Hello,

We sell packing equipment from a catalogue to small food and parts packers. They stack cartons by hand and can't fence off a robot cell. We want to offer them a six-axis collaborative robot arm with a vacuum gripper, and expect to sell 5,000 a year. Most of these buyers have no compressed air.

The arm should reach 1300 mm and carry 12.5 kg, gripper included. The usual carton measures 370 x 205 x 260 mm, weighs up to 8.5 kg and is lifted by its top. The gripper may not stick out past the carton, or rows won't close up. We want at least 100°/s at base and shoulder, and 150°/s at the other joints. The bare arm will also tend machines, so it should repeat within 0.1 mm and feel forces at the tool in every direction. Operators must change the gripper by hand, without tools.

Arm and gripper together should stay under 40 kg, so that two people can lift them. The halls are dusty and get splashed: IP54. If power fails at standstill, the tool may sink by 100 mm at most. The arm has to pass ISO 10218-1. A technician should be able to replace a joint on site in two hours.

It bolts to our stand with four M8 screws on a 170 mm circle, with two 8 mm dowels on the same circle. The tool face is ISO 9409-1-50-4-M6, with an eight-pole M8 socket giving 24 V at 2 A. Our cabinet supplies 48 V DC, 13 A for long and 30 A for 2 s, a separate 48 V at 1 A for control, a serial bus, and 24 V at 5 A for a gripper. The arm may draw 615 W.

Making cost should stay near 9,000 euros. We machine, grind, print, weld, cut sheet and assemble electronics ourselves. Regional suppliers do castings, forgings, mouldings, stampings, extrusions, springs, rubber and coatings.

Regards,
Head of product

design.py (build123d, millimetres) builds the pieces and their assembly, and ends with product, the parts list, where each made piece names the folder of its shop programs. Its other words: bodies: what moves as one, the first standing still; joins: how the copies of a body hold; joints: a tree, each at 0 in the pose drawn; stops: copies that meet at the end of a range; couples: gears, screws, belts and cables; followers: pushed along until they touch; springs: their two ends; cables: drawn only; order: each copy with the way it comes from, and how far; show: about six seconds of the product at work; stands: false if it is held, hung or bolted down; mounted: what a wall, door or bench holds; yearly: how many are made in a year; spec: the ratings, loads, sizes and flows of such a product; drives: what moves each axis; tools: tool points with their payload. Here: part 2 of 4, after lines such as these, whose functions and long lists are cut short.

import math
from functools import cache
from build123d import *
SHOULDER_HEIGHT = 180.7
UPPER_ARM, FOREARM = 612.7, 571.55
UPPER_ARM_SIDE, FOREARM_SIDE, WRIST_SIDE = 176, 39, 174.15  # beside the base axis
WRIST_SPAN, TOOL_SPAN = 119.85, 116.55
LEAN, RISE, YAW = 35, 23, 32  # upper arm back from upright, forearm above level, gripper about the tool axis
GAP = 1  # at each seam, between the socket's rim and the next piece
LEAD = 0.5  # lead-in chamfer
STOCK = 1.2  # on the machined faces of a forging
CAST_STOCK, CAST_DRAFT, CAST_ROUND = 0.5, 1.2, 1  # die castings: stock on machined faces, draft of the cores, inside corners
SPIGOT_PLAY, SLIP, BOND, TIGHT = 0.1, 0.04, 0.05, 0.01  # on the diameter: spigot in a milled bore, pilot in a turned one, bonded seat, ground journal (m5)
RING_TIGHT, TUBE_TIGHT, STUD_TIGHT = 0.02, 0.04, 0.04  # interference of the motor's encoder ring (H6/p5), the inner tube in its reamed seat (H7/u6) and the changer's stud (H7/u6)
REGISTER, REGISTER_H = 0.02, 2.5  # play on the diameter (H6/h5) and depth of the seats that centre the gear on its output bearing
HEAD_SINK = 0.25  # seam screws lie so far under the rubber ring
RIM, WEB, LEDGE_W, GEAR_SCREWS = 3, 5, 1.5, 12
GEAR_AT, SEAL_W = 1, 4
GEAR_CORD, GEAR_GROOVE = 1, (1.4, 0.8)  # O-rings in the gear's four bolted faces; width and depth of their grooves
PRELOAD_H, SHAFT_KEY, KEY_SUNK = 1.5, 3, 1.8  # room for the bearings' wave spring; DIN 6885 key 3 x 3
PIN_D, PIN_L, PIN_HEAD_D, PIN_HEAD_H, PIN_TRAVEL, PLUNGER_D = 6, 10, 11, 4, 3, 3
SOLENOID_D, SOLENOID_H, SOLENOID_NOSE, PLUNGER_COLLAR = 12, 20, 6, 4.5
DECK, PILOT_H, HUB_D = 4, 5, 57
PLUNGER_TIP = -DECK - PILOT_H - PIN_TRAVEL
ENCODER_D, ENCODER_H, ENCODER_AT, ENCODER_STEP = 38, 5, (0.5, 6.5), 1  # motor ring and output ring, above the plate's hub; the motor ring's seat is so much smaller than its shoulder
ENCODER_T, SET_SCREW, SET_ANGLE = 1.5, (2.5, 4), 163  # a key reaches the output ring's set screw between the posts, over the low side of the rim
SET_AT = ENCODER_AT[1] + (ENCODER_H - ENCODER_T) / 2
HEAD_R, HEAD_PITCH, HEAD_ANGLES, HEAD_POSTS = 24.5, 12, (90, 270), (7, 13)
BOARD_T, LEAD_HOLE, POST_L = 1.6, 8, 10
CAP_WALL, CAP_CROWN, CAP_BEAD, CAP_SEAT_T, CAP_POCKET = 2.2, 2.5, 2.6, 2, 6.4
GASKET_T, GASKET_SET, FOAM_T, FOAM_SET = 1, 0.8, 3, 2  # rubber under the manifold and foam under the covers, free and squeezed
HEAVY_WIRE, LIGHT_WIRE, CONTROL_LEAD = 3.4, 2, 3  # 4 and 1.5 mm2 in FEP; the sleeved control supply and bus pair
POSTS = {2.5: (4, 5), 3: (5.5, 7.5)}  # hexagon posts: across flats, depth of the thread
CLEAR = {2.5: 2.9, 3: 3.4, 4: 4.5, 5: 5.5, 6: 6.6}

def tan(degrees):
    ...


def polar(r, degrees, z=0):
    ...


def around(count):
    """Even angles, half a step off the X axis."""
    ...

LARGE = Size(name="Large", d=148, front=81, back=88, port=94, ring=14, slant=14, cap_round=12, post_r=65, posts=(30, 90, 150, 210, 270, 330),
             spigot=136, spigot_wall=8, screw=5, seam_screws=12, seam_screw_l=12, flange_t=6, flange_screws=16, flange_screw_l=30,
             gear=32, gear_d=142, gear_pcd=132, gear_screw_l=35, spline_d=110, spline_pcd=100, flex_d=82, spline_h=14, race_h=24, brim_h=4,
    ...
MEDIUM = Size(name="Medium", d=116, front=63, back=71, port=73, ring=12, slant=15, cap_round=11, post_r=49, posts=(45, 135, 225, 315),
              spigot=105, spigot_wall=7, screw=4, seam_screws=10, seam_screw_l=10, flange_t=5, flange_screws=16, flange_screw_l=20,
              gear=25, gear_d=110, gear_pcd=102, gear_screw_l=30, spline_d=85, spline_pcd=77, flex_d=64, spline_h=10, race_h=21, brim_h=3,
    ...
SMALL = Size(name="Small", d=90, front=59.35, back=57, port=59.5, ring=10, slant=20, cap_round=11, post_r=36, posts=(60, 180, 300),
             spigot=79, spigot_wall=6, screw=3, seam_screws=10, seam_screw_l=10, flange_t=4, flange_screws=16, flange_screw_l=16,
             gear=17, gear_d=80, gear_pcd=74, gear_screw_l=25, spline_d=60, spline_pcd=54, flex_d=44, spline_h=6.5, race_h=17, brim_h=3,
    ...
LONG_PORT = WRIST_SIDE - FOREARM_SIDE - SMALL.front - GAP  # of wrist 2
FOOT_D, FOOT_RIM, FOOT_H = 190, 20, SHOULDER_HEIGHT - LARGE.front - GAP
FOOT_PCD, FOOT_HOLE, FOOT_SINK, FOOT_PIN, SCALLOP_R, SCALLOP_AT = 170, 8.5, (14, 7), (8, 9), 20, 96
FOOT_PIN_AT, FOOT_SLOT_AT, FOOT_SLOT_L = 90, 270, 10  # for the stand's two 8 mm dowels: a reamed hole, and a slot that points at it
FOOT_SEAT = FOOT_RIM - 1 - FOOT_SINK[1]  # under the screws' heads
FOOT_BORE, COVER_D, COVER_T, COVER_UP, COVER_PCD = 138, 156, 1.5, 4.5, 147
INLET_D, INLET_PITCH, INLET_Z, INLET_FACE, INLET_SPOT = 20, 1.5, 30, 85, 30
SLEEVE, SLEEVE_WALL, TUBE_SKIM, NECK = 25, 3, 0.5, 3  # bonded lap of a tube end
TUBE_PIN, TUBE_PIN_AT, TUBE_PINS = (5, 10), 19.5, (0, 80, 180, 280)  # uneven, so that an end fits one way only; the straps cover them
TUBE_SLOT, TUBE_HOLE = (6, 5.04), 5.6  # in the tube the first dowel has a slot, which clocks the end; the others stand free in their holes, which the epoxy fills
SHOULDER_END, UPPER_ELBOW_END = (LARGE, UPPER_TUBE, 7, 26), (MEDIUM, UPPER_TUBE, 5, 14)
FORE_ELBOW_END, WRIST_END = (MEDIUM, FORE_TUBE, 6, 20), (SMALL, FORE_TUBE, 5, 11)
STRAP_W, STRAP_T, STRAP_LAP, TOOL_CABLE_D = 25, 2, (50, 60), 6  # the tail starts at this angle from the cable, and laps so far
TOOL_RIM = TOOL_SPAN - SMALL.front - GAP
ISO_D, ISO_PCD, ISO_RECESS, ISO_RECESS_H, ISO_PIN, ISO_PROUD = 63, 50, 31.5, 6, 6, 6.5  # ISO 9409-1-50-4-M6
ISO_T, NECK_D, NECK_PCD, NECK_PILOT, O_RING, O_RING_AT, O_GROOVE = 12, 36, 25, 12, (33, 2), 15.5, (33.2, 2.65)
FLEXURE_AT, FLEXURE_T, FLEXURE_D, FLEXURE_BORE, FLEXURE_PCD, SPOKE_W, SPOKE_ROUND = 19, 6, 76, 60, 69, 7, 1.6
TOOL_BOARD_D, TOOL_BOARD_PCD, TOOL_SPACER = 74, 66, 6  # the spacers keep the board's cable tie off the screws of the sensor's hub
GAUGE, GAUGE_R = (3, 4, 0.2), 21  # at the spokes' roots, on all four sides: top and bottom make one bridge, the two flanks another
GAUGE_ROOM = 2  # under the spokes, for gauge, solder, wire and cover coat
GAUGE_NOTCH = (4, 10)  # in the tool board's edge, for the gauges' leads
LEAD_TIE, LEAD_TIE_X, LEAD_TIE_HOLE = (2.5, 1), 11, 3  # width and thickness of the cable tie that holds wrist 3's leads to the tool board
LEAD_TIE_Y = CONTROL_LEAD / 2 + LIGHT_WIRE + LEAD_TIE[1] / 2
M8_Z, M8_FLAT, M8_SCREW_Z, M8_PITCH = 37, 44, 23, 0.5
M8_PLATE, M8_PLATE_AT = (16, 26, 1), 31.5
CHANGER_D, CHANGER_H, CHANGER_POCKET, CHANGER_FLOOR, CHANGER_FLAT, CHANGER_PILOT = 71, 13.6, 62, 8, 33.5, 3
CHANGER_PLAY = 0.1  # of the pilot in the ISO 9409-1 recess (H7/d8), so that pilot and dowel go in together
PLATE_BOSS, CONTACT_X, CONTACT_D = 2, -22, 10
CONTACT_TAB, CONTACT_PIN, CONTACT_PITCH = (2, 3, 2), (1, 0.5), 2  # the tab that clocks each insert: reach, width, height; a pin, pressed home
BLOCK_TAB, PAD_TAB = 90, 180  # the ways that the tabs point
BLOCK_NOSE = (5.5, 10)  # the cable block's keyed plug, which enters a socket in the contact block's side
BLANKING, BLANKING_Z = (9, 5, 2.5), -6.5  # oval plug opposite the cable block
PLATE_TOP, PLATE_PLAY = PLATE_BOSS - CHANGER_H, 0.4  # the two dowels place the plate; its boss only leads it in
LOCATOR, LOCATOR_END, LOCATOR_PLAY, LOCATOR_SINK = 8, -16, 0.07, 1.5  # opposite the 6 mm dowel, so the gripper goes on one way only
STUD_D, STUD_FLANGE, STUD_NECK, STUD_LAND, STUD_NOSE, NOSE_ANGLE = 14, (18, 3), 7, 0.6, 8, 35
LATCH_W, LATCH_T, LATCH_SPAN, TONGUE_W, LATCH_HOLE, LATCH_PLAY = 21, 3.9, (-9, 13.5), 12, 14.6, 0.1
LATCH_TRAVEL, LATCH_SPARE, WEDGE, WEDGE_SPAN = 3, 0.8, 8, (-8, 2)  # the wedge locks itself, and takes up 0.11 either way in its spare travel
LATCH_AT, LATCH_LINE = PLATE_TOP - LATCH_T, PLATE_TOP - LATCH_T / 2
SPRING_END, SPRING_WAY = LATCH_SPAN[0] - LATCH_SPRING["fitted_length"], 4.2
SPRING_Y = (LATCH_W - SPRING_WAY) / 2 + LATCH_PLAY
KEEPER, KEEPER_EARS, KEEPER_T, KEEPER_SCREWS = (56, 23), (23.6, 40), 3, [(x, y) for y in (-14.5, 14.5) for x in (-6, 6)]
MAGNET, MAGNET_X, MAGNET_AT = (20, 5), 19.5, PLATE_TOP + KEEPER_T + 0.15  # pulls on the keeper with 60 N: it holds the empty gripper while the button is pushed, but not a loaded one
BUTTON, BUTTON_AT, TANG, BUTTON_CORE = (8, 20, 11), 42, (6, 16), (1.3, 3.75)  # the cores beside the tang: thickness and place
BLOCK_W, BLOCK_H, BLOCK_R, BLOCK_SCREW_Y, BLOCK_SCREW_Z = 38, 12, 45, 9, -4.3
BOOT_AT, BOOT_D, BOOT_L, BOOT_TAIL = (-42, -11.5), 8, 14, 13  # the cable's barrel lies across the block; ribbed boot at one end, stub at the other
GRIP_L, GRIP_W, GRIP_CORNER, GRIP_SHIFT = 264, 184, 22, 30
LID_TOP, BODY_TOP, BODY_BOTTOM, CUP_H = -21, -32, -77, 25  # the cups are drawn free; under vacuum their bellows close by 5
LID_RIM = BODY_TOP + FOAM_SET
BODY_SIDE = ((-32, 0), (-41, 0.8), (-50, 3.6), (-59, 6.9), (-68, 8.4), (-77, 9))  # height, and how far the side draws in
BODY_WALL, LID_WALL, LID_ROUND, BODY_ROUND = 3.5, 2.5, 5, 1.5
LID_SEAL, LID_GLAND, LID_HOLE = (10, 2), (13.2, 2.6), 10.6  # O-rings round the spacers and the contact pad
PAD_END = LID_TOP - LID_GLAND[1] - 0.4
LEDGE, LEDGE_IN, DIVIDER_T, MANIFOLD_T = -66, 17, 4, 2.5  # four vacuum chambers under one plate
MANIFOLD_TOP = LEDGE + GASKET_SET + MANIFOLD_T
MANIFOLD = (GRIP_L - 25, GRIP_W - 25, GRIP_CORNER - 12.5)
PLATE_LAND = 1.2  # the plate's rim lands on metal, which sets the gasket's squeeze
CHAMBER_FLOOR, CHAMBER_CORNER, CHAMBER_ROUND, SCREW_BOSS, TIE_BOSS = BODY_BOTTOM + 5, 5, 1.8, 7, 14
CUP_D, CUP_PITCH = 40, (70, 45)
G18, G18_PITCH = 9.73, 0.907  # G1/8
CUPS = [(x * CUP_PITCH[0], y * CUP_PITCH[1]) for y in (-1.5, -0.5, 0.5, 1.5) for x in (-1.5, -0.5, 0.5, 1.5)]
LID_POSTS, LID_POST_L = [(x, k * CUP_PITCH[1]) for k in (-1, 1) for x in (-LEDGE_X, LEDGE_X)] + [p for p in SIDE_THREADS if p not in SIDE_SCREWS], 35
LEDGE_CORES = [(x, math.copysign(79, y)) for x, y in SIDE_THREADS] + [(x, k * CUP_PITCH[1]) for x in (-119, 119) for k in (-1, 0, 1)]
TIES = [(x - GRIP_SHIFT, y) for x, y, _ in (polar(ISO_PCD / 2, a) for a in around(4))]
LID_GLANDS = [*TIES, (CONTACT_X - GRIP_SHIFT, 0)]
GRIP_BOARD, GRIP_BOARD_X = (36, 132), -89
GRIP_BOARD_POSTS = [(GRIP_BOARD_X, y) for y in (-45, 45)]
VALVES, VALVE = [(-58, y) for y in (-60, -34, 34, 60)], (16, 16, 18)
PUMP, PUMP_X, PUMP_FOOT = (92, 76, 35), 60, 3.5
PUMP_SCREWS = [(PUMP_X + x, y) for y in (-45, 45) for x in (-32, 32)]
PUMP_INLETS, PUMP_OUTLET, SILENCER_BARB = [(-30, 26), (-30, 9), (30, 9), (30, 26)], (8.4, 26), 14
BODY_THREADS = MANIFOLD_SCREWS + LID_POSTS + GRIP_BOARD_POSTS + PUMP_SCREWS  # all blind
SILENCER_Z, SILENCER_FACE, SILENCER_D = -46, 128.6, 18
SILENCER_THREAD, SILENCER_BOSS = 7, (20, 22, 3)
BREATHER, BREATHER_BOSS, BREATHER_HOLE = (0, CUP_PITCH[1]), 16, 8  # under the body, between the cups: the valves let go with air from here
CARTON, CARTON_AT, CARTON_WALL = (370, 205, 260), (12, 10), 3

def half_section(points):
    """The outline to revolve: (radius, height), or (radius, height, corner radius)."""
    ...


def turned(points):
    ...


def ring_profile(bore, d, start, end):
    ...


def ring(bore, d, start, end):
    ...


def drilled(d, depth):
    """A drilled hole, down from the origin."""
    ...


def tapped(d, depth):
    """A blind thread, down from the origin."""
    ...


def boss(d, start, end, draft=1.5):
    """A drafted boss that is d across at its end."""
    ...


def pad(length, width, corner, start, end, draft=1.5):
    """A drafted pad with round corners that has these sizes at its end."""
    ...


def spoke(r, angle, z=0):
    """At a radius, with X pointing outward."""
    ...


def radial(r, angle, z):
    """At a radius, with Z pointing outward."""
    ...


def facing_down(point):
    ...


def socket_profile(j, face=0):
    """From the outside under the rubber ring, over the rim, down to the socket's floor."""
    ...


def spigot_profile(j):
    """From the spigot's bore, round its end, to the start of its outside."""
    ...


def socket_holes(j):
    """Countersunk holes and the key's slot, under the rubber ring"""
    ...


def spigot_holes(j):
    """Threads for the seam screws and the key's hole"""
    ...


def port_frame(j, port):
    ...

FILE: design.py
def make_spring_washer(j):
    """The disc spring at its fitted height."""
    bore, rim = j.star_seat / 2 + 0.2, j.disc_d / 2
    return turned([(rim, 0), (rim, j.disc_t), (bore, j.disc_h), (bore, j.disc_h - j.disc_t)])


def make_bearing_spring(j):
    """Pushes the front bearing's sliding outer ring, and with it the shaft, toward the rear bearing."""
    rim = j.bearing[1] / 2 - 0.1
    return turned([(rim - 2, -0.15), (rim, PRELOAD_H - 0.4), (rim, PRELOAD_H + 0.15), (rim - 2, 0.4)])


def make_snap_ring(j):
    """Without its lugs"""
    with BuildPart() as clip:
        add(ring(j.groove_d, j.star_seat + 4, 0, j.clip_t))
        with Locations((j.star_seat / 2, 0, 0)):
            Box(8, 2.5, 3 * j.clip_t, mode=Mode.SUBTRACT)
    return clip.part


def make_spring(spring):
    return ring(spring["outer"] - 2 * spring["wire"], spring["outer"], 0, spring["fitted_length"])


def make_drive_board(j):
    with BuildPart() as board:
        with BuildSketch():
            Circle(j.board_r)
            Circle(j.tube / 2, mode=Mode.SUBTRACT)
            with Locations((j.board_flat + 10, 0)):
                RectangleRounded(20, 32, 2, mode=Mode.SUBTRACT)
            with Locations(spoke(j.pin_r + 4.5, j.pin_angle)):
                RectangleRounded(20, 9, 2, mode=Mode.SUBTRACT)
            with Locations(*[polar(HEAD_R, a) for a in HEAD_ANGLES]):
                Circle(LEAD_HOLE / 2, mode=Mode.SUBTRACT)
            with Locations(*[polar(j.post_r, a) for a in j.posts]):
                Circle(1.6, mode=Mode.SUBTRACT)
        extrude(amount=BOARD_T)
    return board.part


def raceway(j, play):
    """The vee between the rings of the crossed roller bearing."""
    r, middle, vee = j.spline_d / 2 + 1.5 + play, (j.spline_top + j.brim) / 2, j.screw - 0.5
    return [(r, middle - vee), (r + vee, middle), (r, middle + vee)]


def make_roller_inner(j):
    """Its ground collar centres the circular spline."""
    way, seat, rim = raceway(j, 0), (j.spline_d + REGISTER) / 2, j.spline_top - REGISTER_H
    collar = [(seat, j.spline_top), (seat, rim + 0.3), (seat + 0.3, rim), (way[0][0], rim)]
    with BuildPart() as inner:
        revolve(half_section([(j.flex_d / 2 + 1, j.spline_top), *collar, *way, (way[0][0], j.brim - 0.5), (j.flex_d / 2 + 1, j.brim - 0.5)]), Axis.Z)
        with Locations(*[polar(j.spline_pcd / 2, a) for a in around(j.flange_screws)]):
            add(ring(0, j.screw, j.spline_top, j.spline_top + 2.5 * j.screw), mode=Mode.SUBTRACT)
    return inner.part


def bolted_ring(profile, pcd, count, screw):
    with BuildPart() as piece:
        revolve(half_section(profile), Axis.Z)
        with Locations(*[polar(pcd / 2, a) for a in around(count)]):
            Hole(CLEAR[screw] / 2)
    return piece.part


def make_roller_outer(j):
    way = raceway(j, 0.03)
    return bolted_ring([(j.gear_d / 2, j.spline_top + 1), (j.gear_d / 2, j.brim), (way[0][0], j.brim), *way[::-1], (way[0][0], j.spline_top + 1)], j.gear_pcd, GEAR_SCREWS, j.screw)


def gear_groove(bore, face, into):
    """An O-ring's groove in a face, from its inner edge outward; into is the way that it goes down."""
    inner, floor = (bore + GEAR_CORD - GEAR_GROOVE[0]) / 2, face + into * GEAR_GROOVE[1]
    return [(inner, face), (inner, floor), (inner + GEAR_GROOVE[0], floor), (inner + GEAR_GROOVE[0], face)]


def in_grooves(front, rear):
    sunk = GEAR_GROOVE[1] - GEAR_CORD / 2
    return [Pos(0, 0, front + sunk), Pos(0, 0, rear - sunk)]


def make_circular_spline(j):
    bore, outer = j.flex_d / 2 + 0.1, j.spline_d / 2
    return bolted_ring([(bore, GEAR_AT), *gear_groove(j.spline_seal, GEAR_AT, 1), (outer, GEAR_AT), (outer, j.spline_top), *gear_groove(j.spline_seal, j.spline_top, -1)[::-1], (bore, j.spline_top)],
                       j.spline_pcd, j.flange_screws, j.screw)


def make_flexspline(j):
    cup, brim = j.flex_d / 2, j.spline_d / 2 + 2
    return bolted_ring([(cup - 0.6, GEAR_AT + 0.5), (cup, GEAR_AT + 0.5), (cup, j.brim + 1), (brim, j.brim + 1), (brim, j.brim), *gear_groove(j.brim_seal, j.brim, 1), (j.gear_d / 2, j.brim),
                        (j.gear_d / 2, j.shoulder), *gear_groove(j.brim_seal, j.shoulder, -1)[::-1], (brim, j.shoulder), (brim, j.brim + 1.6), (cup - 0.6, j.brim + 1.6)], j.gear_pcd, GEAR_SCREWS, j.screw)


def make_wave_generator(j):
    with BuildPart() as cam:
        add(ring(j.seat, j.flex_d - 1.3, GEAR_AT + 0.7, j.spline_top))
        with Locations((j.seat / 2, 0, 0)):
            Box(2 * (SHAFT_KEY - KEY_SUNK + 0.2), SHAFT_KEY, j.top, mode=Mode.SUBTRACT)
    return cam.part


def make_stator(j):
    bore, outer, low = j.rotor_d / 2 + 0.5, (j.stator_d - BOND) / 2, j.stack_at - j.turns
    return turned([(bore, j.stack_at), (bore + 1, j.stack_at), (bore + 1, low, 2), (outer - 3, low, 2), (outer - 3, j.stack_at), (outer, j.stack_at), (outer, j.stack_top),
                   (outer - 3, j.stack_top), (outer - 3, j.stator_top, 2), (bore + 1, j.stator_top, 2), (bore + 1, j.stack_top), (bore, j.stack_top)])


def make_rotor(j):
    return ring(j.rotor_seat, j.rotor_d, j.stack_at - 1, j.stack_top + 1)


def make_bearing_ring(j, outer):
    bore, d, width = j.bearing
    between = bore + 0.32 * (d - bore)
    return ring(between + 0.4, d, 0, width) if outer else ring(bore, between, 0, width)


def make_shaft_seal(shaft, seat, width):
    """Drawn free: the lip is under the shaft's size, the rubber jacket over the seat's. Its open side looks down, toward the grease."""
    bore, outer = shaft / 2 - 0.2, seat / 2 + 0.15
    return turned([(bore, 0.5), (bore + 0.8, 0.5), (bore + 1.4, width - 1), (outer - 1, width - 1), (outer - 1, 0), (outer, 0), (outer, width), (bore + 0.8, width), (bore, 1.5)])


def encoder_profile(bore, wall, low):
    disc, top = low + ENCODER_H - ENCODER_T, low + ENCODER_H
    return [(bore / 2, low), (bore / 2 + wall, low), (bore / 2 + wall, disc), (ENCODER_D / 2, disc), (ENCODER_D / 2, top), (bore / 2, top)]


def make_motor_ring(j):
    """A light press up to its shoulder; a puller takes it off by its rim."""
    return turned(encoder_profile(j.bearing[0] - ENCODER_STEP, 2, j.hub_top + ENCODER_AT[0]))


def set_screw_frame(j):
    return radial((j.tube - BOND) / 2 + SET_SCREW[1], SET_ANGLE, j.hub_top + SET_AT)


def make_output_ring(j):
    """Slides on the inner tube: it is drawn up to a 0.5 feeler gauge under its read head, and locked there by its set screw."""
    with BuildPart() as encoder:
        revolve(half_section(encoder_profile(j.tube, SET_SCREW[1], j.hub_top + ENCODER_AT[1])), Axis.Z)
        with Locations(set_screw_frame(j)):
            Hole(SET_SCREW[0] / 2, SET_SCREW[1] + 1)
    return encoder.part


def make_read_head():
    with BuildPart() as head:
        with BuildSketch():
            with Locations((-3, 0)):
                RectangleRounded(14, 18, 1.5)
            with Locations((0, -HEAD_PITCH / 2), (0, HEAD_PITCH / 2)):
                Circle(1.35, mode=Mode.SUBTRACT)
        extrude(amount=BOARD_T)
        with Locations((-7.5, 0, -0.5)):  # sensor
            Box(4, 6, 1)
        with Locations((0, 0, BOARD_T + 1.25)):  # its lead is potted in here
            Box(4, 5, 2.5)
    return head.part


def make_solenoid():
    bore = PLUNGER_D / 2 + 0.05
    return turned([(bore, -DECK), (SOLENOID_NOSE / 2, -DECK), (SOLENOID_NOSE / 2, 0), (SOLENOID_D / 2, 0), (SOLENOID_D / 2, SOLENOID_H), (bore, SOLENOID_H)])


def make_plunger():
    """Its flat tip only pushes on the brake pin, so no side load reaches it."""
    rod, collar, neck = PLUNGER_D / 2, PLUNGER_COLLAR / 2, -DECK - PIN_TRAVEL
    return turned([(0, PLUNGER_TIP), (rod, PLUNGER_TIP), (rod, neck - 1), (collar, neck - 1), (collar, neck), (rod, neck),
                   (rod, SOLENOID_H), (collar, SOLENOID_H), (collar, SOLENOID_H + 1), (0, SOLENOID_H + 1)])


def make_plug(size):
    """A keyed header with its plug in it."""
    deep, wide, high = size
    with BuildPart() as plug:
        Box(deep, wide, 0.7 * high, align=(Align.CENTER, Align.CENTER, Align.MIN))
        Box(deep - 1.4, wide - 1.4, high, align=(Align.CENTER, Align.CENTER, Align.MIN))
        with Locations((deep / 4, 0, 0)):  # latch
            Box(deep / 2, wide / 4, high - 0.5, align=(Align.CENTER, Align.CENTER, Align.MIN))
    return plug.part


# ================================================================ foot and tubes
def foot_profile():
    j, r = LARGE, FOOT_D / 2
    throat = j.spigot / 2 - 2
    return [(COVER_D / 2 + 0.3, 0), (r - 1, 0), (r, 1), (r, FOOT_RIM), (j.r, FOOT_H - j.ring - 2), *socket_profile(j, FOOT_H), (throat, FOOT_H - j.ring), (throat, FOOT_H - 25),
            (FOOT_BORE / 2, FOOT_H - 40), (FOOT_BORE / 2, COVER_UP), (COVER_D / 2 + 0.3, COVER_UP)]


def make_foot():
    with BuildPart() as foot:
        revolve(half_section(foot_profile()), Axis.Z)
        with Locations(*[polar(SCALLOP_AT, a) for a in around(4)]):
            add(ring(0, 2 * SCALLOP_R, FOOT_RIM - 1, FOOT_H), mode=Mode.SUBTRACT)
        with Locations(*[polar(FOOT_PCD / 2, a, FOOT_RIM - 1) for a in around(4)]):
            CounterBoreHole(FOOT_HOLE / 2, FOOT_SINK[0] / 2, FOOT_SINK[1], FOOT_RIM)
        with Locations(facing_down(polar(FOOT_PCD / 2, FOOT_PIN_AT))):
            add(drilled(FOOT_PIN[0] - 0.2, FOOT_PIN[1] + 1), mode=Mode.SUBTRACT)
            add(ring(0, FOOT_PIN[0], -FOOT_PIN[1], 1), mode=Mode.SUBTRACT)
        with BuildSketch():
            with Locations(spoke(FOOT_PCD / 2, FOOT_SLOT_AT)):
                SlotOverall(FOOT_SLOT_L, FOOT_PIN[0])
        extrude(amount=FOOT_PIN[1], mode=Mode.SUBTRACT)
        with Locations(*[facing_down(polar(COVER_PCD / 2, a, COVER_UP)) for a in around(6)]):
            add(tapped(3, 7.5), mode=Mode.SUBTRACT)
        with Locations(radial(INLET_FACE, 180, INLET_Z)):
            add(turned([(0, -25), (INLET_D / 2, -25), (INLET_D / 2, 0), (INLET_SPOT / 2, 0), (INLET_SPOT / 2, 15), (0, 15)]), mode=Mode.SUBTRACT)
        with Locations((0, 0, FOOT_H)):
            add(socket_holes(LARGE), mode=Mode.SUBTRACT)
    return foot.part


def make_foot_cover():
    return bolted_ring(ring_profile(0, COVER_D, 0, COVER_T), COVER_PCD, 6, 3)


def make_foot_gasket():
    return bolted_ring(ring_profile(FOOT_BORE, COVER_D, 0, GASKET_T), COVER_PCD, 6, 3)


def tube_pins(tube, z):
    """Dowels through tube and sleeve clock a bonded end, and back up the glue"""
    return [radial(tube[0] / 2, a, z) for a in TUBE_PINS]


def end_pins(end):
    return tube_pins(end[1], end[3] + NECK + TUBE_PIN_AT)


def tube_end_profile(end):
    j, (d, wall), collar, flare = end
    sleeve, neck, bore = d / 2 - wall + TUBE_SKIM - BOND, flare + NECK, j.spigot / 2 - j.spigot_wall
    inner, tip = sleeve - SLEEVE_WALL + BOND, neck + SLEEVE
    return [*spigot_profile(j), ((j.spigot - SPIGOT_PLAY) / 2, 0), (j.r, 0), (j.r, collar, 5), (d / 2, flare, 5), (d / 2, neck), (sleeve, neck), (sleeve, tip - 1), (sleeve - LEAD, tip),
            (inner, tip), (inner, flare - 2), (bore, collar - 2)]


def make_tube_end(end):
    with BuildPart() as piece:
        revolve(half_section(tube_end_profile(end)), Axis.Z)
        add(spigot_holes(end[0]), mode=Mode.SUBTRACT)
        with Locations(*end_pins(end)):
            Hole(TUBE_PIN[0] / 2, TUBE_PIN[1])
    return piece.part


def end_reach(end):
    """From the joint's axis to where the tube starts."""
    return end[0].port + GAP + end[3] + NECK


UPPER_TUBE_L = UPPER_ARM - end_reach(SHOULDER_END) - end_reach(UPPER_ELBOW_END)
FORE_TUBE_L = FOREARM - end_reach(FORE_ELBOW_END) - end_reach(WRIST_END)


def tube_profile(tube, length):
    r, bore, deep = tube[0] / 2, tube[0] / 2 - tube[1], SLEEVE + 1
    seat = bore + TUBE_SKIM
    return [(seat, 0), (r, 0), (r, length), (seat, length), (seat, length - deep), (bore, length - deep), (bore, deep), (seat, deep)]


def tube_holes(tube, length):
    """The slots, then the plain holes, at both ends."""
    near, far = tube_pins(tube, TUBE_PIN_AT), tube_pins(tube, length - TUBE_PIN_AT)
    return [near[0], far[0]], near[1:] + far[1:]


def make_tube(tube, length):
    slots, holes = tube_holes(tube, length)
    with BuildPart() as piece:
        revolve(half_section(tube_profile(tube, length)), Axis.Z)
        with BuildSketch(*slots):
            SlotOverall(*TUBE_SLOT)
        extrude(amount=TUBE_PIN[1], both=True, mode=Mode.SUBTRACT)
        with Locations(*holes):
            Hole(TUBE_HOLE / 2, TUBE_PIN[1])
    return piece.part


def make_strap(tube):
    """Hook-and-loop tape, taut round the tube and the cable on it."""
    r, cable = tube[0] / 2, TOOL_CABLE_D / 2 + 0.2
    angle = math.degrees(math.acos((r - cable) / (r + cable)))
    with BuildPart() as strap:
        with BuildSketch():
            for more, mode in ((STRAP_T, Mode.ADD), (0, Mode.SUBTRACT)):
                on_tube = [Vector(polar(r + more, a)) for a in (angle, 180, -angle)]
                on_cable = [Vector(polar(cable + more, a)) + Vector(r + cable, 0) for a in (-angle, 0, angle)]
                with BuildLine():
                    ThreePointArc(*on_tube)
                    Line(on_tube[2], on_cable[0])
                    ThreePointArc(*on_cable)
                    Line(on_cable[2], on_tube[0])
                make_face(mode=mode)
        extrude(amount=STRAP_W)
        revolve(Rot(0, 0, STRAP_LAP[0]) * half_section(ring_profile(tube[0] + STRAP_T, tube[0] + 4 * STRAP_T, 0, STRAP_W)), Axis.Z, STRAP_LAP[1])
    return strap.part


# ================================================================ tool flange with its force sensor
def tool_housing_profile():
    j, gap, bore, room = SMALL, ISO_D / 2 + 0.5, NECK_D / 2 + 0.25, FLEXURE_D / 2
    return [(gap, ISO_PROUD), (j.r - 1, ISO_PROUD), (j.r, ISO_PROUD + 1), *socket_profile(j, TOOL_RIM), (room, TOOL_RIM - j.ring), (room, FLEXURE_AT), (FLEXURE_BORE / 2, FLEXURE_AT),
            (FLEXURE_BORE / 2, FLEXURE_AT - GAUGE_ROOM), (bore, FLEXURE_AT - GAUGE_ROOM), (bore, ISO_T + 2), (bore + LEAD, ISO_T + 1), (gap, ISO_T + 1)]


def make_tool_housing():
    with BuildPart() as housing:
        revolve(half_section(tool_housing_profile()), Axis.Z)
        with Locations(*[polar(FLEXURE_PCD / 2, a, FLEXURE_AT) for a in around(8)]):
            add(tapped(3, 7), mode=Mode.SUBTRACT)
        with Locations(radial(M8_FLAT, 270, M8_PLATE_AT)):
            add(make_block(M8_PLATE[1] + 1, 30, 3), mode=Mode.SUBTRACT)
        for d, z in ((8, M8_Z), (3, M8_SCREW_Z)):
            with Locations(radial(M8_FLAT, 270, z)):
                Hole(d / 2, 8)
        with Locations((0, 0, TOOL_RIM)):
            add(socket_holes(SMALL), mode=Mode.SUBTRACT)
    return housing.part


def make_socket_plate():
    with BuildPart() as plate:
        with BuildSketch():
            RectangleRounded(M8_PLATE[1], M8_PLATE[0], 2)
            for d, z in ((8.4, M8_Z), (CLEAR[3], M8_SCREW_Z)):
                with Locations((M8_PLATE_AT - z, 0)):
                    Circle(d / 2, mode=Mode.SUBTRACT)
        extrude(amount=M8_PLATE[2])
    return plate.part


def tool_flange_profile():
    r, recess, neck, pilot = ISO_D / 2, ISO_RECESS / 2, NECK_D / 2, (NECK_PILOT - SLIP) / 2
    low, high = O_RING_AT - O_GROOVE[1] / 2, O_RING_AT + O_GROOVE[1] / 2
    return [(0, ISO_RECESS_H), (recess, ISO_RECESS_H), (recess, LEAD), (recess + LEAD, 0), (r - LEAD, 0), (r, LEAD), (r, ISO_T - LEAD), (r - LEAD, ISO_T), (neck, ISO_T),
            (neck, low), (O_GROOVE[0] / 2, low), (O_GROOVE[0] / 2, high), (neck, high), (neck, FLEXURE_AT - 0.3), (neck - 0.3, FLEXURE_AT),
            (pilot, FLEXURE_AT), (pilot, FLEXURE_AT + 2.5), (pilot - LEAD, FLEXURE_AT + 3), (0, FLEXURE_AT + 3)]


def make_tool_flange():
    with BuildPart() as flange:
        revolve(half_section(tool_flange_profile()), Axis.Z)
        with Locations(*[polar(ISO_PCD / 2, a) for a in around(4)], polar(ISO_PCD / 2, 270)):
            Hole(ISO_PIN / 2)
        with Locations(*[polar(NECK_PCD / 2, a, FLEXURE_AT) for a in around(8)]):
            add(tapped(4, 7.5), mode=Mode.SUBTRACT)
    return flange.part


def flexure_windows(corner=SPOKE_ROUND):
    with BuildSketch() as windows:
        Circle(FLEXURE_BORE / 2)
        Circle(NECK_D / 2, mode=Mode.SUBTRACT)
        for a in around(4)[:2]:
            Rectangle(FLEXURE_D, SPOKE_W, rotation=a, mode=Mode.SUBTRACT)
        fillet(windows.vertices(), corner)
    return windows.sketch


def flexure_profile():
    r, bore = (FLEXURE_D - SPIGOT_PLAY) / 2, NECK_PILOT / 2
    return [(bore + LEAD, 0), (r - LEAD, 0), (r, LEAD), (r, FLEXURE_T), (bore, FLEXURE_T), (bore, LEAD)]


def make_flexure():
    """Four spokes that carry the tool flange and bend under its load"""
    with BuildPart() as flexure:
        revolve(half_section(flexure_profile()), Axis.Z)
        extrude(flexure_windows(), FLEXURE_T, mode=Mode.SUBTRACT)
        for pcd, count, d in ((FLEXURE_PCD, 8, CLEAR[3]), (NECK_PCD, 8, CLEAR[4]), (TOOL_BOARD_PCD, 4, 3)):
            with Locations(*[polar(pcd / 2, a) for a in around(count)]):
                Hole(d / 2)
    return flexure.part


def gauge_places(angle):
    """Top, flank, bottom and flank of one spoke."""
    return [spoke(GAUGE_R, angle, FLEXURE_AT + FLEXURE_T / 2) * Rot(90 * k, 0, 0) * Pos(0, 0, (SPOKE_W if k % 2 else FLEXURE_T) / 2) for k in range(4)]


def make_tool_board():
    with BuildPart() as board:
        with BuildSketch():
            Circle(TOOL_BOARD_D / 2)
            with Locations(*[polar(TOOL_BOARD_PCD / 2, a) for a in around(4)]):
                Circle(1.6, mode=Mode.SUBTRACT)
            with Locations((LEAD_TIE_X, -LEAD_TIE_Y), (LEAD_TIE_X, LEAD_TIE_Y)):
                Circle(LEAD_TIE_HOLE / 2, mode=Mode.SUBTRACT)
            with Locations((-TOOL_BOARD_D / 2, 0)):
                RectangleRounded(2 * GAUGE_NOTCH[0], GAUGE_NOTCH[1], 1, mode=Mode.SUBTRACT)
        extrude(amount=BOARD_T)
    return board.part


def make_lead_tie():
    """Through the board and round the three leads, so that their twist and pull end here and not at the plugs"""
    (wide, thick), high = LEAD_TIE, BOARD_T + CONTROL_LEAD
    with BuildPart() as tie:
        with BuildSketch(Plane.YZ):
            with Locations((0, high / 2)):
                RectangleRounded(2 * LEAD_TIE_Y + thick, high + 2 * thick, thick)
                Rectangle(2 * LEAD_TIE_Y - thick, high, mode=Mode.SUBTRACT)
        extrude(amount=wide / 2, both=True)
        with Locations((0, LEAD_TIE_Y + 1.5, high)):  # head
            Box(4.5, 4, 4)
    return tie.part


def make_block(length, width, height):
    with BuildPart() as block:
        Box(length, width, height, align=(Align.CENTER, Align.CENTER, Align.MIN))
    return block.part


def make_o_ring(bore, cord):
    with BuildPart() as seal:
        Torus((bore + cord) / 2, cord / 2)
    return seal.part


# ================================================================ quick changer
def changer_profile():
    r, pocket, pilot = CHANGER_D / 2, CHANGER_POCKET / 2, (ISO_RECESS - CHANGER_PLAY) / 2
    stud, flange, seat = STUD_D / 2, STUD_FLANGE[0] / 2 + 0.2, CHANGER_PILOT - STUD_FLANGE[1]
    return [(stud, -CHANGER_FLOOR), (pocket, -CHANGER_FLOOR), (pocket, LEAD - CHANGER_H), (pocket + LEAD, -CHANGER_H), (r - LEAD, -CHANGER_H), (r, LEAD - CHANGER_H), (r, -3), (r - 3, 0),
            (pilot, 0), (pilot, CHANGER_PILOT - LEAD), (pilot - LEAD, CHANGER_PILOT), (flange, CHANGER_PILOT), (flange, seat), (stud + 0.7, seat), (stud, seat - 0.7)]


def block_frame(y):
    return Pos(-CHANGER_FLAT, y, BLOCK_SCREW_Z) * Rot(0, -90, 0)


def contact_tab(angle, play=0):
    reach, wide, _ = CONTACT_TAB
    with BuildSketch() as tab:
        with Locations(spoke(CONTACT_D / 2 + reach - wide, angle)):
            SlotCenterToCenter(wide, wide - play)
    return tab.sketch


def contact_insert(start, end, angle):
    with BuildPart() as insert:
        add(ring(0, CONTACT_D - BOND, start, end))
        extrude(Pos(0, 0, end) * contact_tab(angle, BOND), -CONTACT_TAB[2])
    return insert.part


def make_contact_block():
    with BuildPart() as block:
        add(contact_insert(PLATE_TOP + CONTACT_PIN[1], 0, BLOCK_TAB))
        with BuildSketch(Plane.XY.offset(PLATE_TOP)):
            with GridLocations(CONTACT_PITCH, CONTACT_PITCH, 3, 4):
                Circle(CONTACT_PIN[0] / 2)
        extrude(amount=CONTACT_PIN[1])
        with Locations(Pos(-CONTACT_X, 0, 0) * block_frame(0)):
            Hole(BLOCK_NOSE[0] / 2, BLOCK_NOSE[1])
    return block.part


def make_contact_pad():
    return contact_insert(PAD_END, PLATE_TOP, PAD_TAB)

def make_blanking_plug():
    with BuildPart() as plug:
        with BuildSketch():
            SlotOverall(*BLANKING[:2], rotation=90)
        extrude(amount=BLANKING[2])
        fillet(plug.edges().group_by(Axis.Z)[-1], LEAD)
    return plug.part


BLANKING_FRAME, DOWEL_LOCK = radial(CHANGER_FLAT, 0, BLANKING_Z), radial(CHANGER_D / 2, 270, BLOCK_SCREW_Z)
DOWEL_WALL = (CHANGER_D - ISO_PCD - ISO_PIN) / 2


def make_changer():
    with BuildPart() as changer:
        revolve(half_section(changer_profile()), Axis.Z)
        with Locations((-CHANGER_FLAT - 5, 0, 0)):
            Box(10, CHANGER_D, 3 * CHANGER_H, mode=Mode.SUBTRACT)
        for d, points in ((CLEAR[6], [polar(ISO_PCD / 2, a) for a in around(4)]), (ISO_PIN, [polar(ISO_PCD / 2, 270)]), (LOCATOR, [polar(ISO_PCD / 2, 90)]), (CONTACT_D, [(CONTACT_X, 0)])):
            with Locations(*points):
                Hole(d / 2)
        with Locations((MAGNET_X, 0)):
            add(ring(0, MAGNET[0] + 2 * BOND, -CHANGER_H, MAGNET_AT + MAGNET[1]), mode=Mode.SUBTRACT)
        with Locations((CHANGER_D / 2, 0, PLATE_TOP + PLATE_PLAY)):  # notch for the latch's tongue
            Box(14, TONGUE_W + 2, 5, align=(Align.CENTER, Align.CENTER, Align.MAX), mode=Mode.SUBTRACT)
        with Locations(block_frame(-BLOCK_SCREW_Y), block_frame(BLOCK_SCREW_Y)):
            add(tapped(3, 7), mode=Mode.SUBTRACT)
        with Locations(block_frame(0)):
            add(drilled(BLOCK_NOSE[0], 8), mode=Mode.SUBTRACT)
        extrude(Pos(CONTACT_X, 0) * contact_tab(BLOCK_TAB), -CONTACT_TAB[2], mode=Mode.SUBTRACT)
        with BuildSketch(BLANKING_FRAME):
            SlotOverall(*BLANKING[:2], rotation=90)
        extrude(amount=BLANKING[2], mode=Mode.SUBTRACT)
        with Locations(DOWEL_LOCK):
            Hole(2, DOWEL_WALL + 1)
    return changer.part


def changer_plate_profile():
    r, pilot, top = CHANGER_D / 2, (CHANGER_POCKET - PLATE_PLAY) / 2, PLATE_TOP
    return [(0, LID_TOP), (r - LEAD, LID_TOP), (r, LID_TOP + LEAD), (r, -CHANGER_H - LEAD), (r - LEAD, -CHANGER_H), (pilot, -CHANGER_H), (pilot, top - LEAD), (pilot - LEAD, top), (0, top)]


def latch_slot():
    """The latch's pocket, whose ends are its stops, the way for its tongue, and a channel for each spring"""
    rear, front, wide = LATCH_SPAN[0] - LATCH_TRAVEL, LATCH_SPAN[1] + LATCH_SPARE, LATCH_W + 2 * LATCH_PLAY
    with BuildSketch() as slot:
        with Locations((rear, 0)):
            Rectangle(front - rear, wide, align=(Align.MIN, Align.CENTER))
            Rectangle(BUTTON_AT - rear, TONGUE_W + 0.6, align=(Align.MIN, Align.CENTER))
        with Locations((SPRING_END, -SPRING_Y), (SPRING_END, SPRING_Y)):
            Rectangle(-SPRING_END, SPRING_WAY, align=(Align.MIN, Align.CENTER))
            RectangleRounded(2.8, SPRING_WAY + 2.2, 1.3, align=(Align.MIN, Align.CENTER))  # gives the spring a flat seat
        fillet([v for v in slot.vertices() if abs(v.X - front) < 0.01 and abs(v.Y) > LATCH_W / 2], 1.5)
    return slot.sketch


def make_changer_plate():
    with BuildPart() as plate:
        revolve(half_section(changer_plate_profile()), Axis.Z)
        extrude(Pos(0, 0, PLATE_TOP) * latch_slot(), -LATCH_T - LATCH_PLAY, mode=Mode.SUBTRACT)
        for d, points in ((5, [polar(ISO_PCD / 2, a) for a in around(4)]), (4, KEEPER_SCREWS), (STUD_D + 1, [(0, 0)]), (CONTACT_D, [(CONTACT_X, 0)])):
            with Locations(*points):
                Hole(d / 2)
        for d, angle in ((LOCATOR, 90), (ISO_PIN, 270)):
            with Locations(polar(ISO_PCD / 2, angle, PLATE_TOP)):
                CounterSinkHole((d + LOCATOR_PLAY) / 2, d / 2 + LOCATOR_SINK, counter_sink_angle=90)
        with BuildSketch(Plane.XY.offset(PLATE_TOP)):  # the smaller hole is drawn out toward the larger, so that any plate fits any changer
            with Locations(polar(ISO_PCD / 2, 270)):
                SlotCenterToCenter(PLATE_PLAY, ISO_PIN + LOCATOR_PLAY, rotation=90)
        extrude(amount=LID_TOP - PLATE_TOP, mode=Mode.SUBTRACT)
        extrude(Pos(CONTACT_X, 0, PLATE_TOP) * contact_tab(PAD_TAB), -CONTACT_TAB[2], mode=Mode.SUBTRACT)
    return plate.part


def wedge_height(r):
    """Of the stud's head, where the latch's wedge lies on it."""
    return LATCH_AT + (-r - WEDGE_SPAN[0]) * tan(WEDGE)


def stud_profile():
    seat, head, neck, nose, flange = (STUD_D + STUD_TIGHT) / 2, STUD_D / 2 - 0.05, STUD_NECK / 2, STUD_NOSE / 2, STUD_FLANGE[0] / 2
    land, under = wedge_height(head) - STUD_LAND, CHANGER_PILOT - STUD_FLANGE[1]
    end = land - (head - nose) / tan(NOSE_ANGLE)
    return [(0, end), (nose, end), (head, land), (head, wedge_height(head)), (neck, wedge_height(neck), 0.5), (neck, PLATE_TOP + 0.5, 0.5), (head, -CHANGER_FLOOR + 0.5),
            (seat, -CHANGER_FLOOR + 1.5), (seat, under, 0.5), (flange, under), (flange, CHANGER_PILOT), (0, CHANGER_PILOT)]


def make_stud():
    """Hangs by its flange in the changer; its nose pushes the latch aside as the gripper goes on"""
    return turned(stud_profile())


def wedge_plane():
    return Plane(Pos(WEDGE_SPAN[0], 0, 0) * Rot(0, -WEDGE, 0))


def latch_outline():
    with BuildSketch() as sketch:
        with Locations((LATCH_SPAN[0], 0)):
            RectangleRounded(LATCH_SPAN[1] - LATCH_SPAN[0], LATCH_W, 2, align=(Align.MIN, Align.CENTER))
            Rectangle(-LATCH_SPAN[0], LATCH_W, align=(Align.MIN, Align.CENTER))
        Rectangle(BUTTON_AT, TONGUE_W, align=(Align.MIN, Align.CENTER))
        with Locations((BUTTON_AT, 0)):
            RectangleRounded(*TANG, 1, align=(Align.MIN, Align.CENTER))
    return sketch.sketch


def make_latch():
    """The wedge behind its hole rides up on the stud's head and draws the plate tight; pushed in, the hole lets the head pass"""
    with BuildPart() as latch:
        extrude(latch_outline(), LATCH_T)
        with Locations((LATCH_TRAVEL, 0, LATCH_T)):
            CounterSinkHole(LATCH_HOLE / 2, LATCH_HOLE / 2 + 1, counter_sink_angle=90)
        with BuildSketch(wedge_plane()):
            Rectangle(WEDGE_SPAN[1] - WEDGE_SPAN[0], 2 * LATCH_W, align=(Align.MIN, Align.CENTER))
        extrude(amount=-LATCH_T, mode=Mode.SUBTRACT)
    return latch.part


def keeper_outline():
    with BuildSketch() as sketch:
        Rectangle(*KEEPER)
        Rectangle(*KEEPER_EARS)
        fillet(sketch.vertices(), 2)
        Circle(STUD_D / 2 + 0.5, mode=Mode.SUBTRACT)
        with Locations((CONTACT_X - CONTACT_D, 0)):
            SlotCenterToCenter(2 * CONTACT_D, CONTACT_D + 1.5, mode=Mode.SUBTRACT)
    return sketch.sketch


def make_keeper():
    """Shuts the latch and its springs in, and takes the wedge's thrust"""
    with BuildPart() as keeper:
        extrude(keeper_outline(), KEEPER_T)
        with Locations(*[(x, y, KEEPER_T) for x, y in KEEPER_SCREWS]):
            CounterSinkHole(CLEAR[4] / 2, 1.12 * 4 + HEAD_SINK, counter_sink_angle=90)
    return keeper.part


def button_outside():
    return pad(BUTTON[2], BUTTON[1], 2.5, 0, BUTTON[0], 1)


def button_room():
    with BuildPart() as room:
        add(pad(LATCH_T + BOND, TANG[1] + BOND, 0, 0, TANG[0], 0.5))
        with GridLocations(2 * BUTTON_CORE[1], 0, 2, 1):
            add(pad(BUTTON_CORE[0], TANG[1], 0.5, 0, TANG[0], 0.5))
    return room.part


def make_button():
    with BuildPart() as button:
        add(button_outside())
        add(button_room(), mode=Mode.SUBTRACT)
    return button.part


def make_cable_block():
    r, end = BOOT_D / 2, BLOCK_W / 2
    ribs = [(r - deep, end + z + along) for z in range(2, BOOT_L - 2, 3) for deep, along in ((0, 0), (0.6, 0), (0.6, 1), (0, 1))]
    boot = turned([(0, -end - BOOT_TAIL), (r, -end - BOOT_TAIL, 2), *ribs, (r - 0.5, end + BOOT_L), (0, end + BOOT_L)])
    with BuildPart() as block:
        with BuildSketch(Plane.XY.offset(-1)) as sketch:
            Circle(BLOCK_R)
            with Locations((-CHANGER_FLAT, 0)):
                Rectangle(BLOCK_R, BLOCK_W, align=(Align.MAX, Align.CENTER), mode=Mode.INTERSECT)
            fillet(sketch.vertices().sort_by(Axis.X)[:2], 2)
        extrude(amount=-BLOCK_H)
        with Locations(Pos(BOOT_AT[0], 0, BOOT_AT[1]) * Rot(90, 0, 0)):
            add(boot)
        with Locations(block_frame(0)):
            add(ring(0, BLOCK_NOSE[0] - SPIGOT_PLAY, -BLOCK_NOSE[1], 0))
        with Locations(*[block_frame(y) * Pos(0, 0, 12) for y in (-BLOCK_SCREW_Y, BLOCK_SCREW_Y)]):
            CounterBoreHole(CLEAR[3] / 2, 2.9, 8, 13)
    return block.part


# ================================================================ gripper
def body_loft(wall):
    with BuildPart() as body:
        for z, inset in BODY_SIDE:
            with BuildSketch(Plane.XY.offset(z)):
                RectangleRounded(GRIP_L - 2 * (inset + wall), GRIP_W - 2 * (inset + wall), GRIP_CORNER - inset - wall)
        loft()
    return body.part


@cache
def chambers():
    """The four vacuum chambers, each over one row of cups"""
    with BuildSketch() as sketch:
        RectangleRounded(GRIP_L - 2 * LEDGE_IN, GRIP_W - 2 * LEDGE_IN, CHAMBER_CORNER)
        smooth = sketch.vertices()
        with GridLocations(0, CUP_PITCH[1], 1, 3):
            Rectangle(GRIP_L, DIVIDER_T, mode=Mode.SUBTRACT)
        with Locations(*BODY_THREADS):
            Circle(SCREW_BOSS / 2, mode=Mode.SUBTRACT)
        with Locations(*TIES):
            Circle(TIE_BOSS / 2, mode=Mode.SUBTRACT)
        with Locations(BREATHER):
            Circle(BREATHER_BOSS / 2, mode=Mode.SUBTRACT)
        with Locations(*[(x, 0) for x, _ in TIES[:2]]):
            Rectangle(DIVIDER_T, 2 * TIES[0][1], mode=Mode.SUBTRACT)
        fillet([v for v in sketch.vertices() if all(v.distance_to(s) > 0.01 for s in smooth)], CHAMBER_ROUND)
    return sketch.sketch


@cache
def body_outside():
    """As cast, cored for the tie screws and under the thick places of the ledge."""
    with BuildPart() as body:
        add(body_loft(0))
        fillet(body.edges().group_by(Axis.Z)[0], BODY_ROUND)
        with Locations(*TIES):
            add(boss(8, BODY_BOTTOM - 1, BODY_BOTTOM + 4.5, 3), mode=Mode.SUBTRACT)
        with Locations(*LEDGE_CORES):
            add(boss(3.5, BODY_BOTTOM - 1, BODY_BOTTOM + 6, 3), mode=Mode.SUBTRACT)
    return body.part


@cache
def body_room():
    """The tray's inside as cast"""
    land, seat = LEDGE + GASKET_SET + CAST_STOCK, LEDGE + CAST_STOCK
    with BuildPart() as hollows:
        extrude(Pos(0, 0, seat) * chambers(), seat - CHAMBER_FLOOR, dir=(0, 0, -1), taper=3)
        fillet(hollows.edges().group_by(Axis.Z)[0], CAST_ROUND)
    with BuildPart() as room:
        add(body_loft(BODY_WALL))
        split(bisect_by=Plane.XY.offset(land), keep=Keep.TOP)
        fillet(room.edges().group_by(Axis.Z)[0], 0.6)
        extrude(Pos(0, 0, seat) * manifold_seat(-PLATE_LAND - CAST_STOCK), GASKET_SET)
        with Locations((-GRIP_L / 2, 0)):
            add(pad(*SILENCER_BOSS, LEDGE, SILENCER_Z + SILENCER_D / 2, 3), mode=Mode.SUBTRACT)
        add(hollows.part)
    return room.part


def manifold_seat(more=0.4):
    with BuildSketch() as sketch:
        RectangleRounded(MANIFOLD[0] + 2 * more, MANIFOLD[1] + 2 * more, MANIFOLD[2] + more)
    return sketch.sketch


def make_gripper_body():
    with BuildPart() as body:
        add(body_outside())
        add(body_room(), mode=Mode.SUBTRACT)
        extrude(Pos(0, 0, LEDGE + GASKET_SET) * manifold_seat(), STOCK, mode=Mode.SUBTRACT)
        extrude(Pos(0, 0, LEDGE) * manifold_seat(-PLATE_LAND), GASKET_SET, mode=Mode.SUBTRACT)
        with Locations(*CUPS):
            add(ring(0, G18, BODY_BOTTOM - 1, CHAMBER_FLOOR + 1), mode=Mode.SUBTRACT)
        with Locations(BREATHER):
            add(ring(0, G18, BODY_BOTTOM - 1, LEDGE + 1), mode=Mode.SUBTRACT)
        with Locations(*[(x, y, LEDGE) for x, y in BODY_THREADS]):
            add(tapped(3, 7.5), mode=Mode.SUBTRACT)
        with Locations(*[facing_down((x, y, BODY_BOTTOM)) for x, y in TIES]):
            CounterBoreHole(CLEAR[5] / 2, 4.5, 5, 14)
        with Locations(radial(SILENCER_FACE, 180, SILENCER_Z)):
            add(turned([(0, -SILENCER_THREAD - 1), (G18 / 2, -SILENCER_THREAD - 1), (G18 / 2, 0), (SILENCER_D / 2, 0), (SILENCER_D / 2, 5), (0, 5)]), mode=Mode.SUBTRACT)
    return body.part


def manifold_holes():
    return [(CLEAR[3], p) for p in BODY_THREADS] + [(10.5, p) for p in TIES] + [(BREATHER_HOLE, BREATHER)]


def make_manifold_plate():
    with BuildPart() as plate:
        with BuildSketch():
            RectangleRounded(*MANIFOLD)
            for d, point in manifold_holes() + [(5, p) for p in VALVES]:
                with Locations(point):
                    Circle(d / 2, mode=Mode.SUBTRACT)
        extrude(amount=MANIFOLD_T)
    return plate.part


def make_manifold_gasket():
    windows = chambers()
    with BuildPart() as gasket:
        with BuildSketch():
            add(manifold_seat(-PLATE_LAND - 0.4))
            add(windows, mode=Mode.SUBTRACT)
            for d, point in manifold_holes():
                with Locations(point):
                    Circle(d / 2, mode=Mode.SUBTRACT)
        extrude(amount=GASKET_T)
    return gasket.part


def make_gripper_board():
    with BuildPart() as board:
        with BuildSketch():
            RectangleRounded(*GRIP_BOARD, 3)
            with Locations(*[(0, y) for _, y in GRIP_BOARD_POSTS]):
                Circle(1.6, mode=Mode.SUBTRACT)
        extrude(amount=BOARD_T)
    return board.part


def lid_shell(wall):
    with BuildPart() as shell:
        with BuildSketch(Plane.XY.offset(LID_RIM)):
            RectangleRounded(GRIP_L - 2 * wall, GRIP_W - 2 * wall, GRIP_CORNER - wall)
        extrude(amount=LID_TOP - wall - LID_RIM, taper=2)
        fillet(shell.edges().group_by(Axis.Z)[-1], LID_ROUND - wall)
    return shell.part


LID_SEAT = MANIFOLD_TOP + LID_POST_L


@cache
def lid_outside():
    with BuildPart() as lid:
        add(lid_shell(0))
        with Locations(*LID_GLANDS):
            add(ring(0, LID_GLAND[0], LID_TOP - LID_GLAND[1], LID_TOP), mode=Mode.SUBTRACT)
        with Locations(*LID_POSTS):
            add(boss(CAP_POCKET, LID_TOP + 1, LID_SEAT + CAP_SEAT_T), mode=Mode.SUBTRACT)
    return lid.part


@cache
def lid_room():
    with BuildPart() as room:
        add(lid_shell(LID_WALL))
        with Locations(*LID_POSTS):
            add(boss(CAP_POCKET + 3.4, LID_TOP, LID_SEAT), mode=Mode.SUBTRACT)
            add(ring(0, CLEAR[3], LID_SEAT - 0.5, LID_SEAT + CAP_SEAT_T))
        with Locations(*LID_GLANDS):
            add(boss(LID_GLAND[0] + 3, LID_TOP, LID_TOP - 2 * LID_WALL), mode=Mode.SUBTRACT)
            add(ring(0, LID_HOLE, LID_TOP - 2 * LID_WALL - 1, LID_TOP - LID_GLAND[1]))
    return room.part


def make_gripper_lid():
    with BuildPart() as lid:
        add(lid_outside())
        add(lid_room(), mode=Mode.SUBTRACT)
    return lid.part


def make_tie_spacer():
    """Its chamfer leads it into the lid's O-ring."""
    length = LID_TOP - LEDGE
    return turned([(2.65, 0), (5 - LEAD, 0), (5, LEAD), (5, length - LEAD), (5 - LEAD, length), (2.65, length)])


def make_lid_gasket():
    with BuildPart() as gasket:
        with BuildSketch():
            RectangleRounded(GRIP_L, GRIP_W, GRIP_CORNER)
            RectangleRounded(GRIP_L - 2 * BODY_WALL, GRIP_W - 2 * BODY_WALL, GRIP_CORNER - BODY_WALL, mode=Mode.SUBTRACT)
        extrude(amount=FOAM_T)
    return gasket.part


def cup_profile():
    """Outside, then inside, of a cup with one and a half open folds; heights from the body's underside."""
    r = CUP_D / 2
    return ([(3.2, -3), (8.5, -3, 0.8), (8.5, -11, 1.5), (r - 1, -14, 0.8), (r - 1, -16.2, 0.8), (r - 6, -19.5, 0.6), (r, 0.7 - CUP_H), (r, -CUP_H)],
            [(r - 1.2, -CUP_H), (r - 8.4, -19.5, 1), (r - 2.4, -15.2, 0.4), (7, -12.6), (4.5, -12.6), (4.5, -7), (3.2, -7)])


def make_cup():
    outside, inside = cup_profile()
    return turned(outside + inside)


def hexagon_part(profile, flats, start, end, bore=0):
    """A turned standard part with a hexagon on it."""
    with BuildPart() as piece:
        revolve(half_section(profile), Axis.Z)
        with BuildSketch(Plane.XY.offset(start)):
            RegularPolygon(flats / 2, 6, major_radius=False)
        extrude(amount=end - start)
        if bore:
            Hole(bore / 2)
    return piece.part


def make_cup_fitting():
    return hexagon_part([(0, 6), (G18 / 2, 6), (G18 / 2, -1), (3.5, -1), (3.5, -7), (4.5, -7), (4.5, -9), (3.5, -11), (0, -11)], 12, -3, 0, 4)


def make_silencer():
    return hexagon_part([(0, 6), (2.25, 6), (2.25, -SILENCER_BARB), (3, -SILENCER_BARB), (3, -SILENCER_THREAD), (G18 / 2, -SILENCER_THREAD),
                         (G18 / 2, 0), (8.8, 0), (8.8, 3), (5.5, 3), (5.5, 9, 2), (0, 9)], 13, 3, 6)


def make_breather():
    """Its filter mesh is left out"""
    return hexagon_part(ring_profile(0, G18, -1, 6), 13, -4, 0, 6)


def make_inlet():
    return hexagon_part([(0, -12), (INLET_D / 2, -12), (INLET_D / 2, 0), (13, 0), (13, 10), (10, 10), (10, 28), (8, 28), (8, 18), (0, 18)], 24, 10, 15)


def make_tool_socket():
    return turned([(0, -6), (4, -6), (4, 0), (5.5, 0), (5.5, 9, 2), (0, 9)])


def make_valve():
    with BuildPart() as valve:
        add(make_block(*VALVE))
        add(ring(0, 5, -MANIFOLD_T, 0))
        with Locations(radial(VALVE[0] / 2, 0, 9)):
            add(ring(0, 4, 0, 5))
        add(ring(0, 2.5, -MANIFOLD_T, 9), mode=Mode.SUBTRACT)
        with Locations(radial(0, 0, 9)):
            add(ring(0, 2.5, -1.5, 14), mode=Mode.SUBTRACT)
        with Locations(radial(VALVE[0] / 2, 0, 14.5)):  # vent, shut while the cups suck
            Hole(1.25, 6)
    return valve.part


def make_pump():
    length, width, height = PUMP
    with BuildPart() as pump:
        with BuildSketch():
            RectangleRounded(length - 16, width + 24, 4)
            with Locations(*[(x - PUMP_X, y) for x, y in PUMP_SCREWS]):
                Circle(CLEAR[3] / 2, mode=Mode.SUBTRACT)
        extrude(amount=PUMP_FOOT)
        with BuildSketch():  # four heads round the crankcase
            with Locations((-length / 2, 0)):
                RectangleRounded(52, width, 3, align=(Align.MIN, Align.CENTER))
        extrude(amount=height)
        with Locations(radial(0, 0, height / 2)):  # motor
            add(ring(0, height - 2, 0, length / 2))
        with Locations(*[Pos(0, y, 0) * radial(length / 2, 180, z) for y, z in PUMP_INLETS]):
            add(ring(2.5, 4, 0, 5))
        with Locations(Pos(0, PUMP_OUTLET[0], 0) * radial(length / 2, 180, PUMP_OUTLET[1])):
            add(ring(4.5, 6, 0, 5))
    return pump.part


def make_carton():
    with BuildPart() as carton:
        Box(*CARTON, align=(Align.CENTER, Align.CENTER, Align.MAX))
        fillet(carton.edges(), 2)
        with Locations((0, 0, -CARTON[2] / 2)):
            Box(*[side - 2 * CARTON_WALL for side in CARTON], mode=Mode.SUBTRACT)
        for z in (-CARTON_WALL, CARTON_WALL - CARTON[2]):  # the flaps' edges, at both ends
            with Locations((-CARTON[0] / 2, 0, z), (CARTON[0] / 2, 0, z)):
                Box(CARTON_WALL, CARTON[1] - 2 * CARTON_WALL, 1, mode=Mode.SUBTRACT)
        with Locations((0, 0, -CARTON[2])):  # and their seam underneath; the upper one is taped over
            Box(CARTON[0], 1.5, CARTON_WALL, mode=Mode.SUBTRACT)
    return carton.part


# ================================================================ screws and posts
def screw(profile, key, top):
    with BuildPart() as piece:
        revolve(half_section(profile), Axis.Z)
        with BuildSketch(Plane.XY.offset(top)):
            RegularPolygon(key / 2, 6, major_radius=False)
        extrude(amount=-0.55 * key, mode=Mode.SUBTRACT)
    return piece.part


def shank(d, length):
    return [(0, -length), (0.38 * d, -length), (d / 2, 0.12 * d - length)]


def make_cap_screw(d, length):  # ISO 4762
    head, key = {2.5: (4.5, 2), 3: (5.5, 2.5), 4: (7, 3), 5: (8.5, 4), 8: (13, 6)}[d]
    return screw([*shank(d, length), (d / 2, 0), (head / 2, 0), (head / 2, 0.9 * d), (head / 2 - 0.08 * d, d), (0, d)], key, d)


def make_foot_screw():  # drawn as far as the stand's face; its 13 of thread in the stand are left off
    with BuildPart() as piece:
        add(make_cap_screw(8, 25))
        split(bisect_by=Plane.XY.offset(-FOOT_SEAT))
    return piece.part


def make_sunk_screw(d, length):  # ISO 10642
    return screw([*shank(d, length), (d / 2, -0.62 * d), (1.12 * d, 0), (0, 0)], {3: 2, 4: 2.5, 5: 3}[d], 0)


def make_button_screw(d, length):  # ISO 7380
    head, key = {3: (5.7, 2), 6: (10.5, 4)}[d]
    return screw([*shank(d, length), (d / 2, 0), (head / 2, 0), (head / 2, 0.08 * d), (0.45 * head, 0.22 * d), (0.23 * head, 0.55 * d), (0, 0.55 * d)], key, 0.55 * d)


def make_set_screw(d, length):  # ISO 4026
    return screw([*shank(d, length), (d / 2, 0), (0, 0)], {2.5: 1.3, 4: 2}[d], 0)


def make_dowel(d, length):  # ISO 2338
    return turned([(0, 0), (0.4 * d, 0), (d / 2, 0.1 * d), (d / 2, length - 0.1 * d), (0.4 * d, length), (0, length)])


def make_post(length, d=3, stud=8):
    flats, depth = POSTS[d]
    with BuildPart() as post:
        add(hexagon_part(ring_profile(0, d, -stud, 1), flats, 0, length))
        add(ring(0, d, length - depth, length), mode=Mode.SUBTRACT)
    return post.part


# ================================================================ where everything stands
def frame(origin, x, z):
    return Plane(origin, x, z).location


UP_ARM = Vector(-math.sin(math.radians(LEAN)), 0, math.cos(math.radians(LEAN)))
UP_FOREARM = Vector(math.cos(math.radians(RISE)), 0, math.sin(math.radians(RISE)))
SHOULDER = Vector(0, -UPPER_ARM_SIDE, SHOULDER_HEIGHT)
ELBOW = SHOULDER + UP_ARM * UPPER_ARM
BEND_CENTRE = ELBOW + Vector(0, UPPER_ARM_SIDE - FOREARM_SIDE, 0)
WRIST_1 = BEND_CENTRE + UP_FOREARM * FOREARM
WRIST_2 = WRIST_1 + Vector(0, FOREARM_SIDE - WRIST_SIDE, 0)
WRIST_3 = WRIST_2 + Vector(WRIST_SPAN, 0, 0)
BEND = frame(BEND_CENTRE, UP_FOREARM, (0, 1, 0))
TOOL = Pos(WRIST_3 - Vector(0, 0, TOOL_SPAN)) * Rot(0, 0, YAW)
GRIPPER = TOOL * Pos(GRIP_SHIFT, 0, 0)


class Module:
    """One joint: its size, the frame of its housing's front face, the links on its two sides, and its angle from the controller's zero as drawn."""

    def __init__(self, name, size, centre, port_way, cap_way, case, output, drawn, port=None):
        self.name, self.size, self.case, self.output, self.drawn, self.port = name, size, case, output, drawn, port or size.port
        self.frame = frame(centre, port_way, cap_way) * Pos(0, 0, -size.front)
        self.socket = self.frame * port_frame(size, self.port)
        self.centre, self.axis = Vector(centre), Vector(cap_way)


J1, J2, J3, J4, J5, J6 = MODULES = [
    Module("base", LARGE, (0, 0, SHOULDER_HEIGHT), (0, -1, 0), (0, 0, 1), "shoulder link", "foot", 0),
    Module("shoulder", LARGE, SHOULDER, UP_ARM, (0, -1, 0), "upper arm", "shoulder link", LEAN - 90),
    Module("elbow", MEDIUM, ELBOW, -UP_ARM, (0, -1, 0), "upper arm", "forearm", RISE - LEAN - 90),
    Module("wrist 1", SMALL, WRIST_1, -UP_FOREARM, (0, 1, 0), "forearm", "wrist link 1", 90 + RISE),
    Module("wrist 2", SMALL, WRIST_2, (0, 1, 0), (-1, 0, 0), "wrist link 1", "wrist link 2", -90, LONG_PORT),
    Module("wrist 3", SMALL, WRIST_3, (-1, 0, 0), (0, 0, 1), "wrist link 2", "tool link", YAW)]
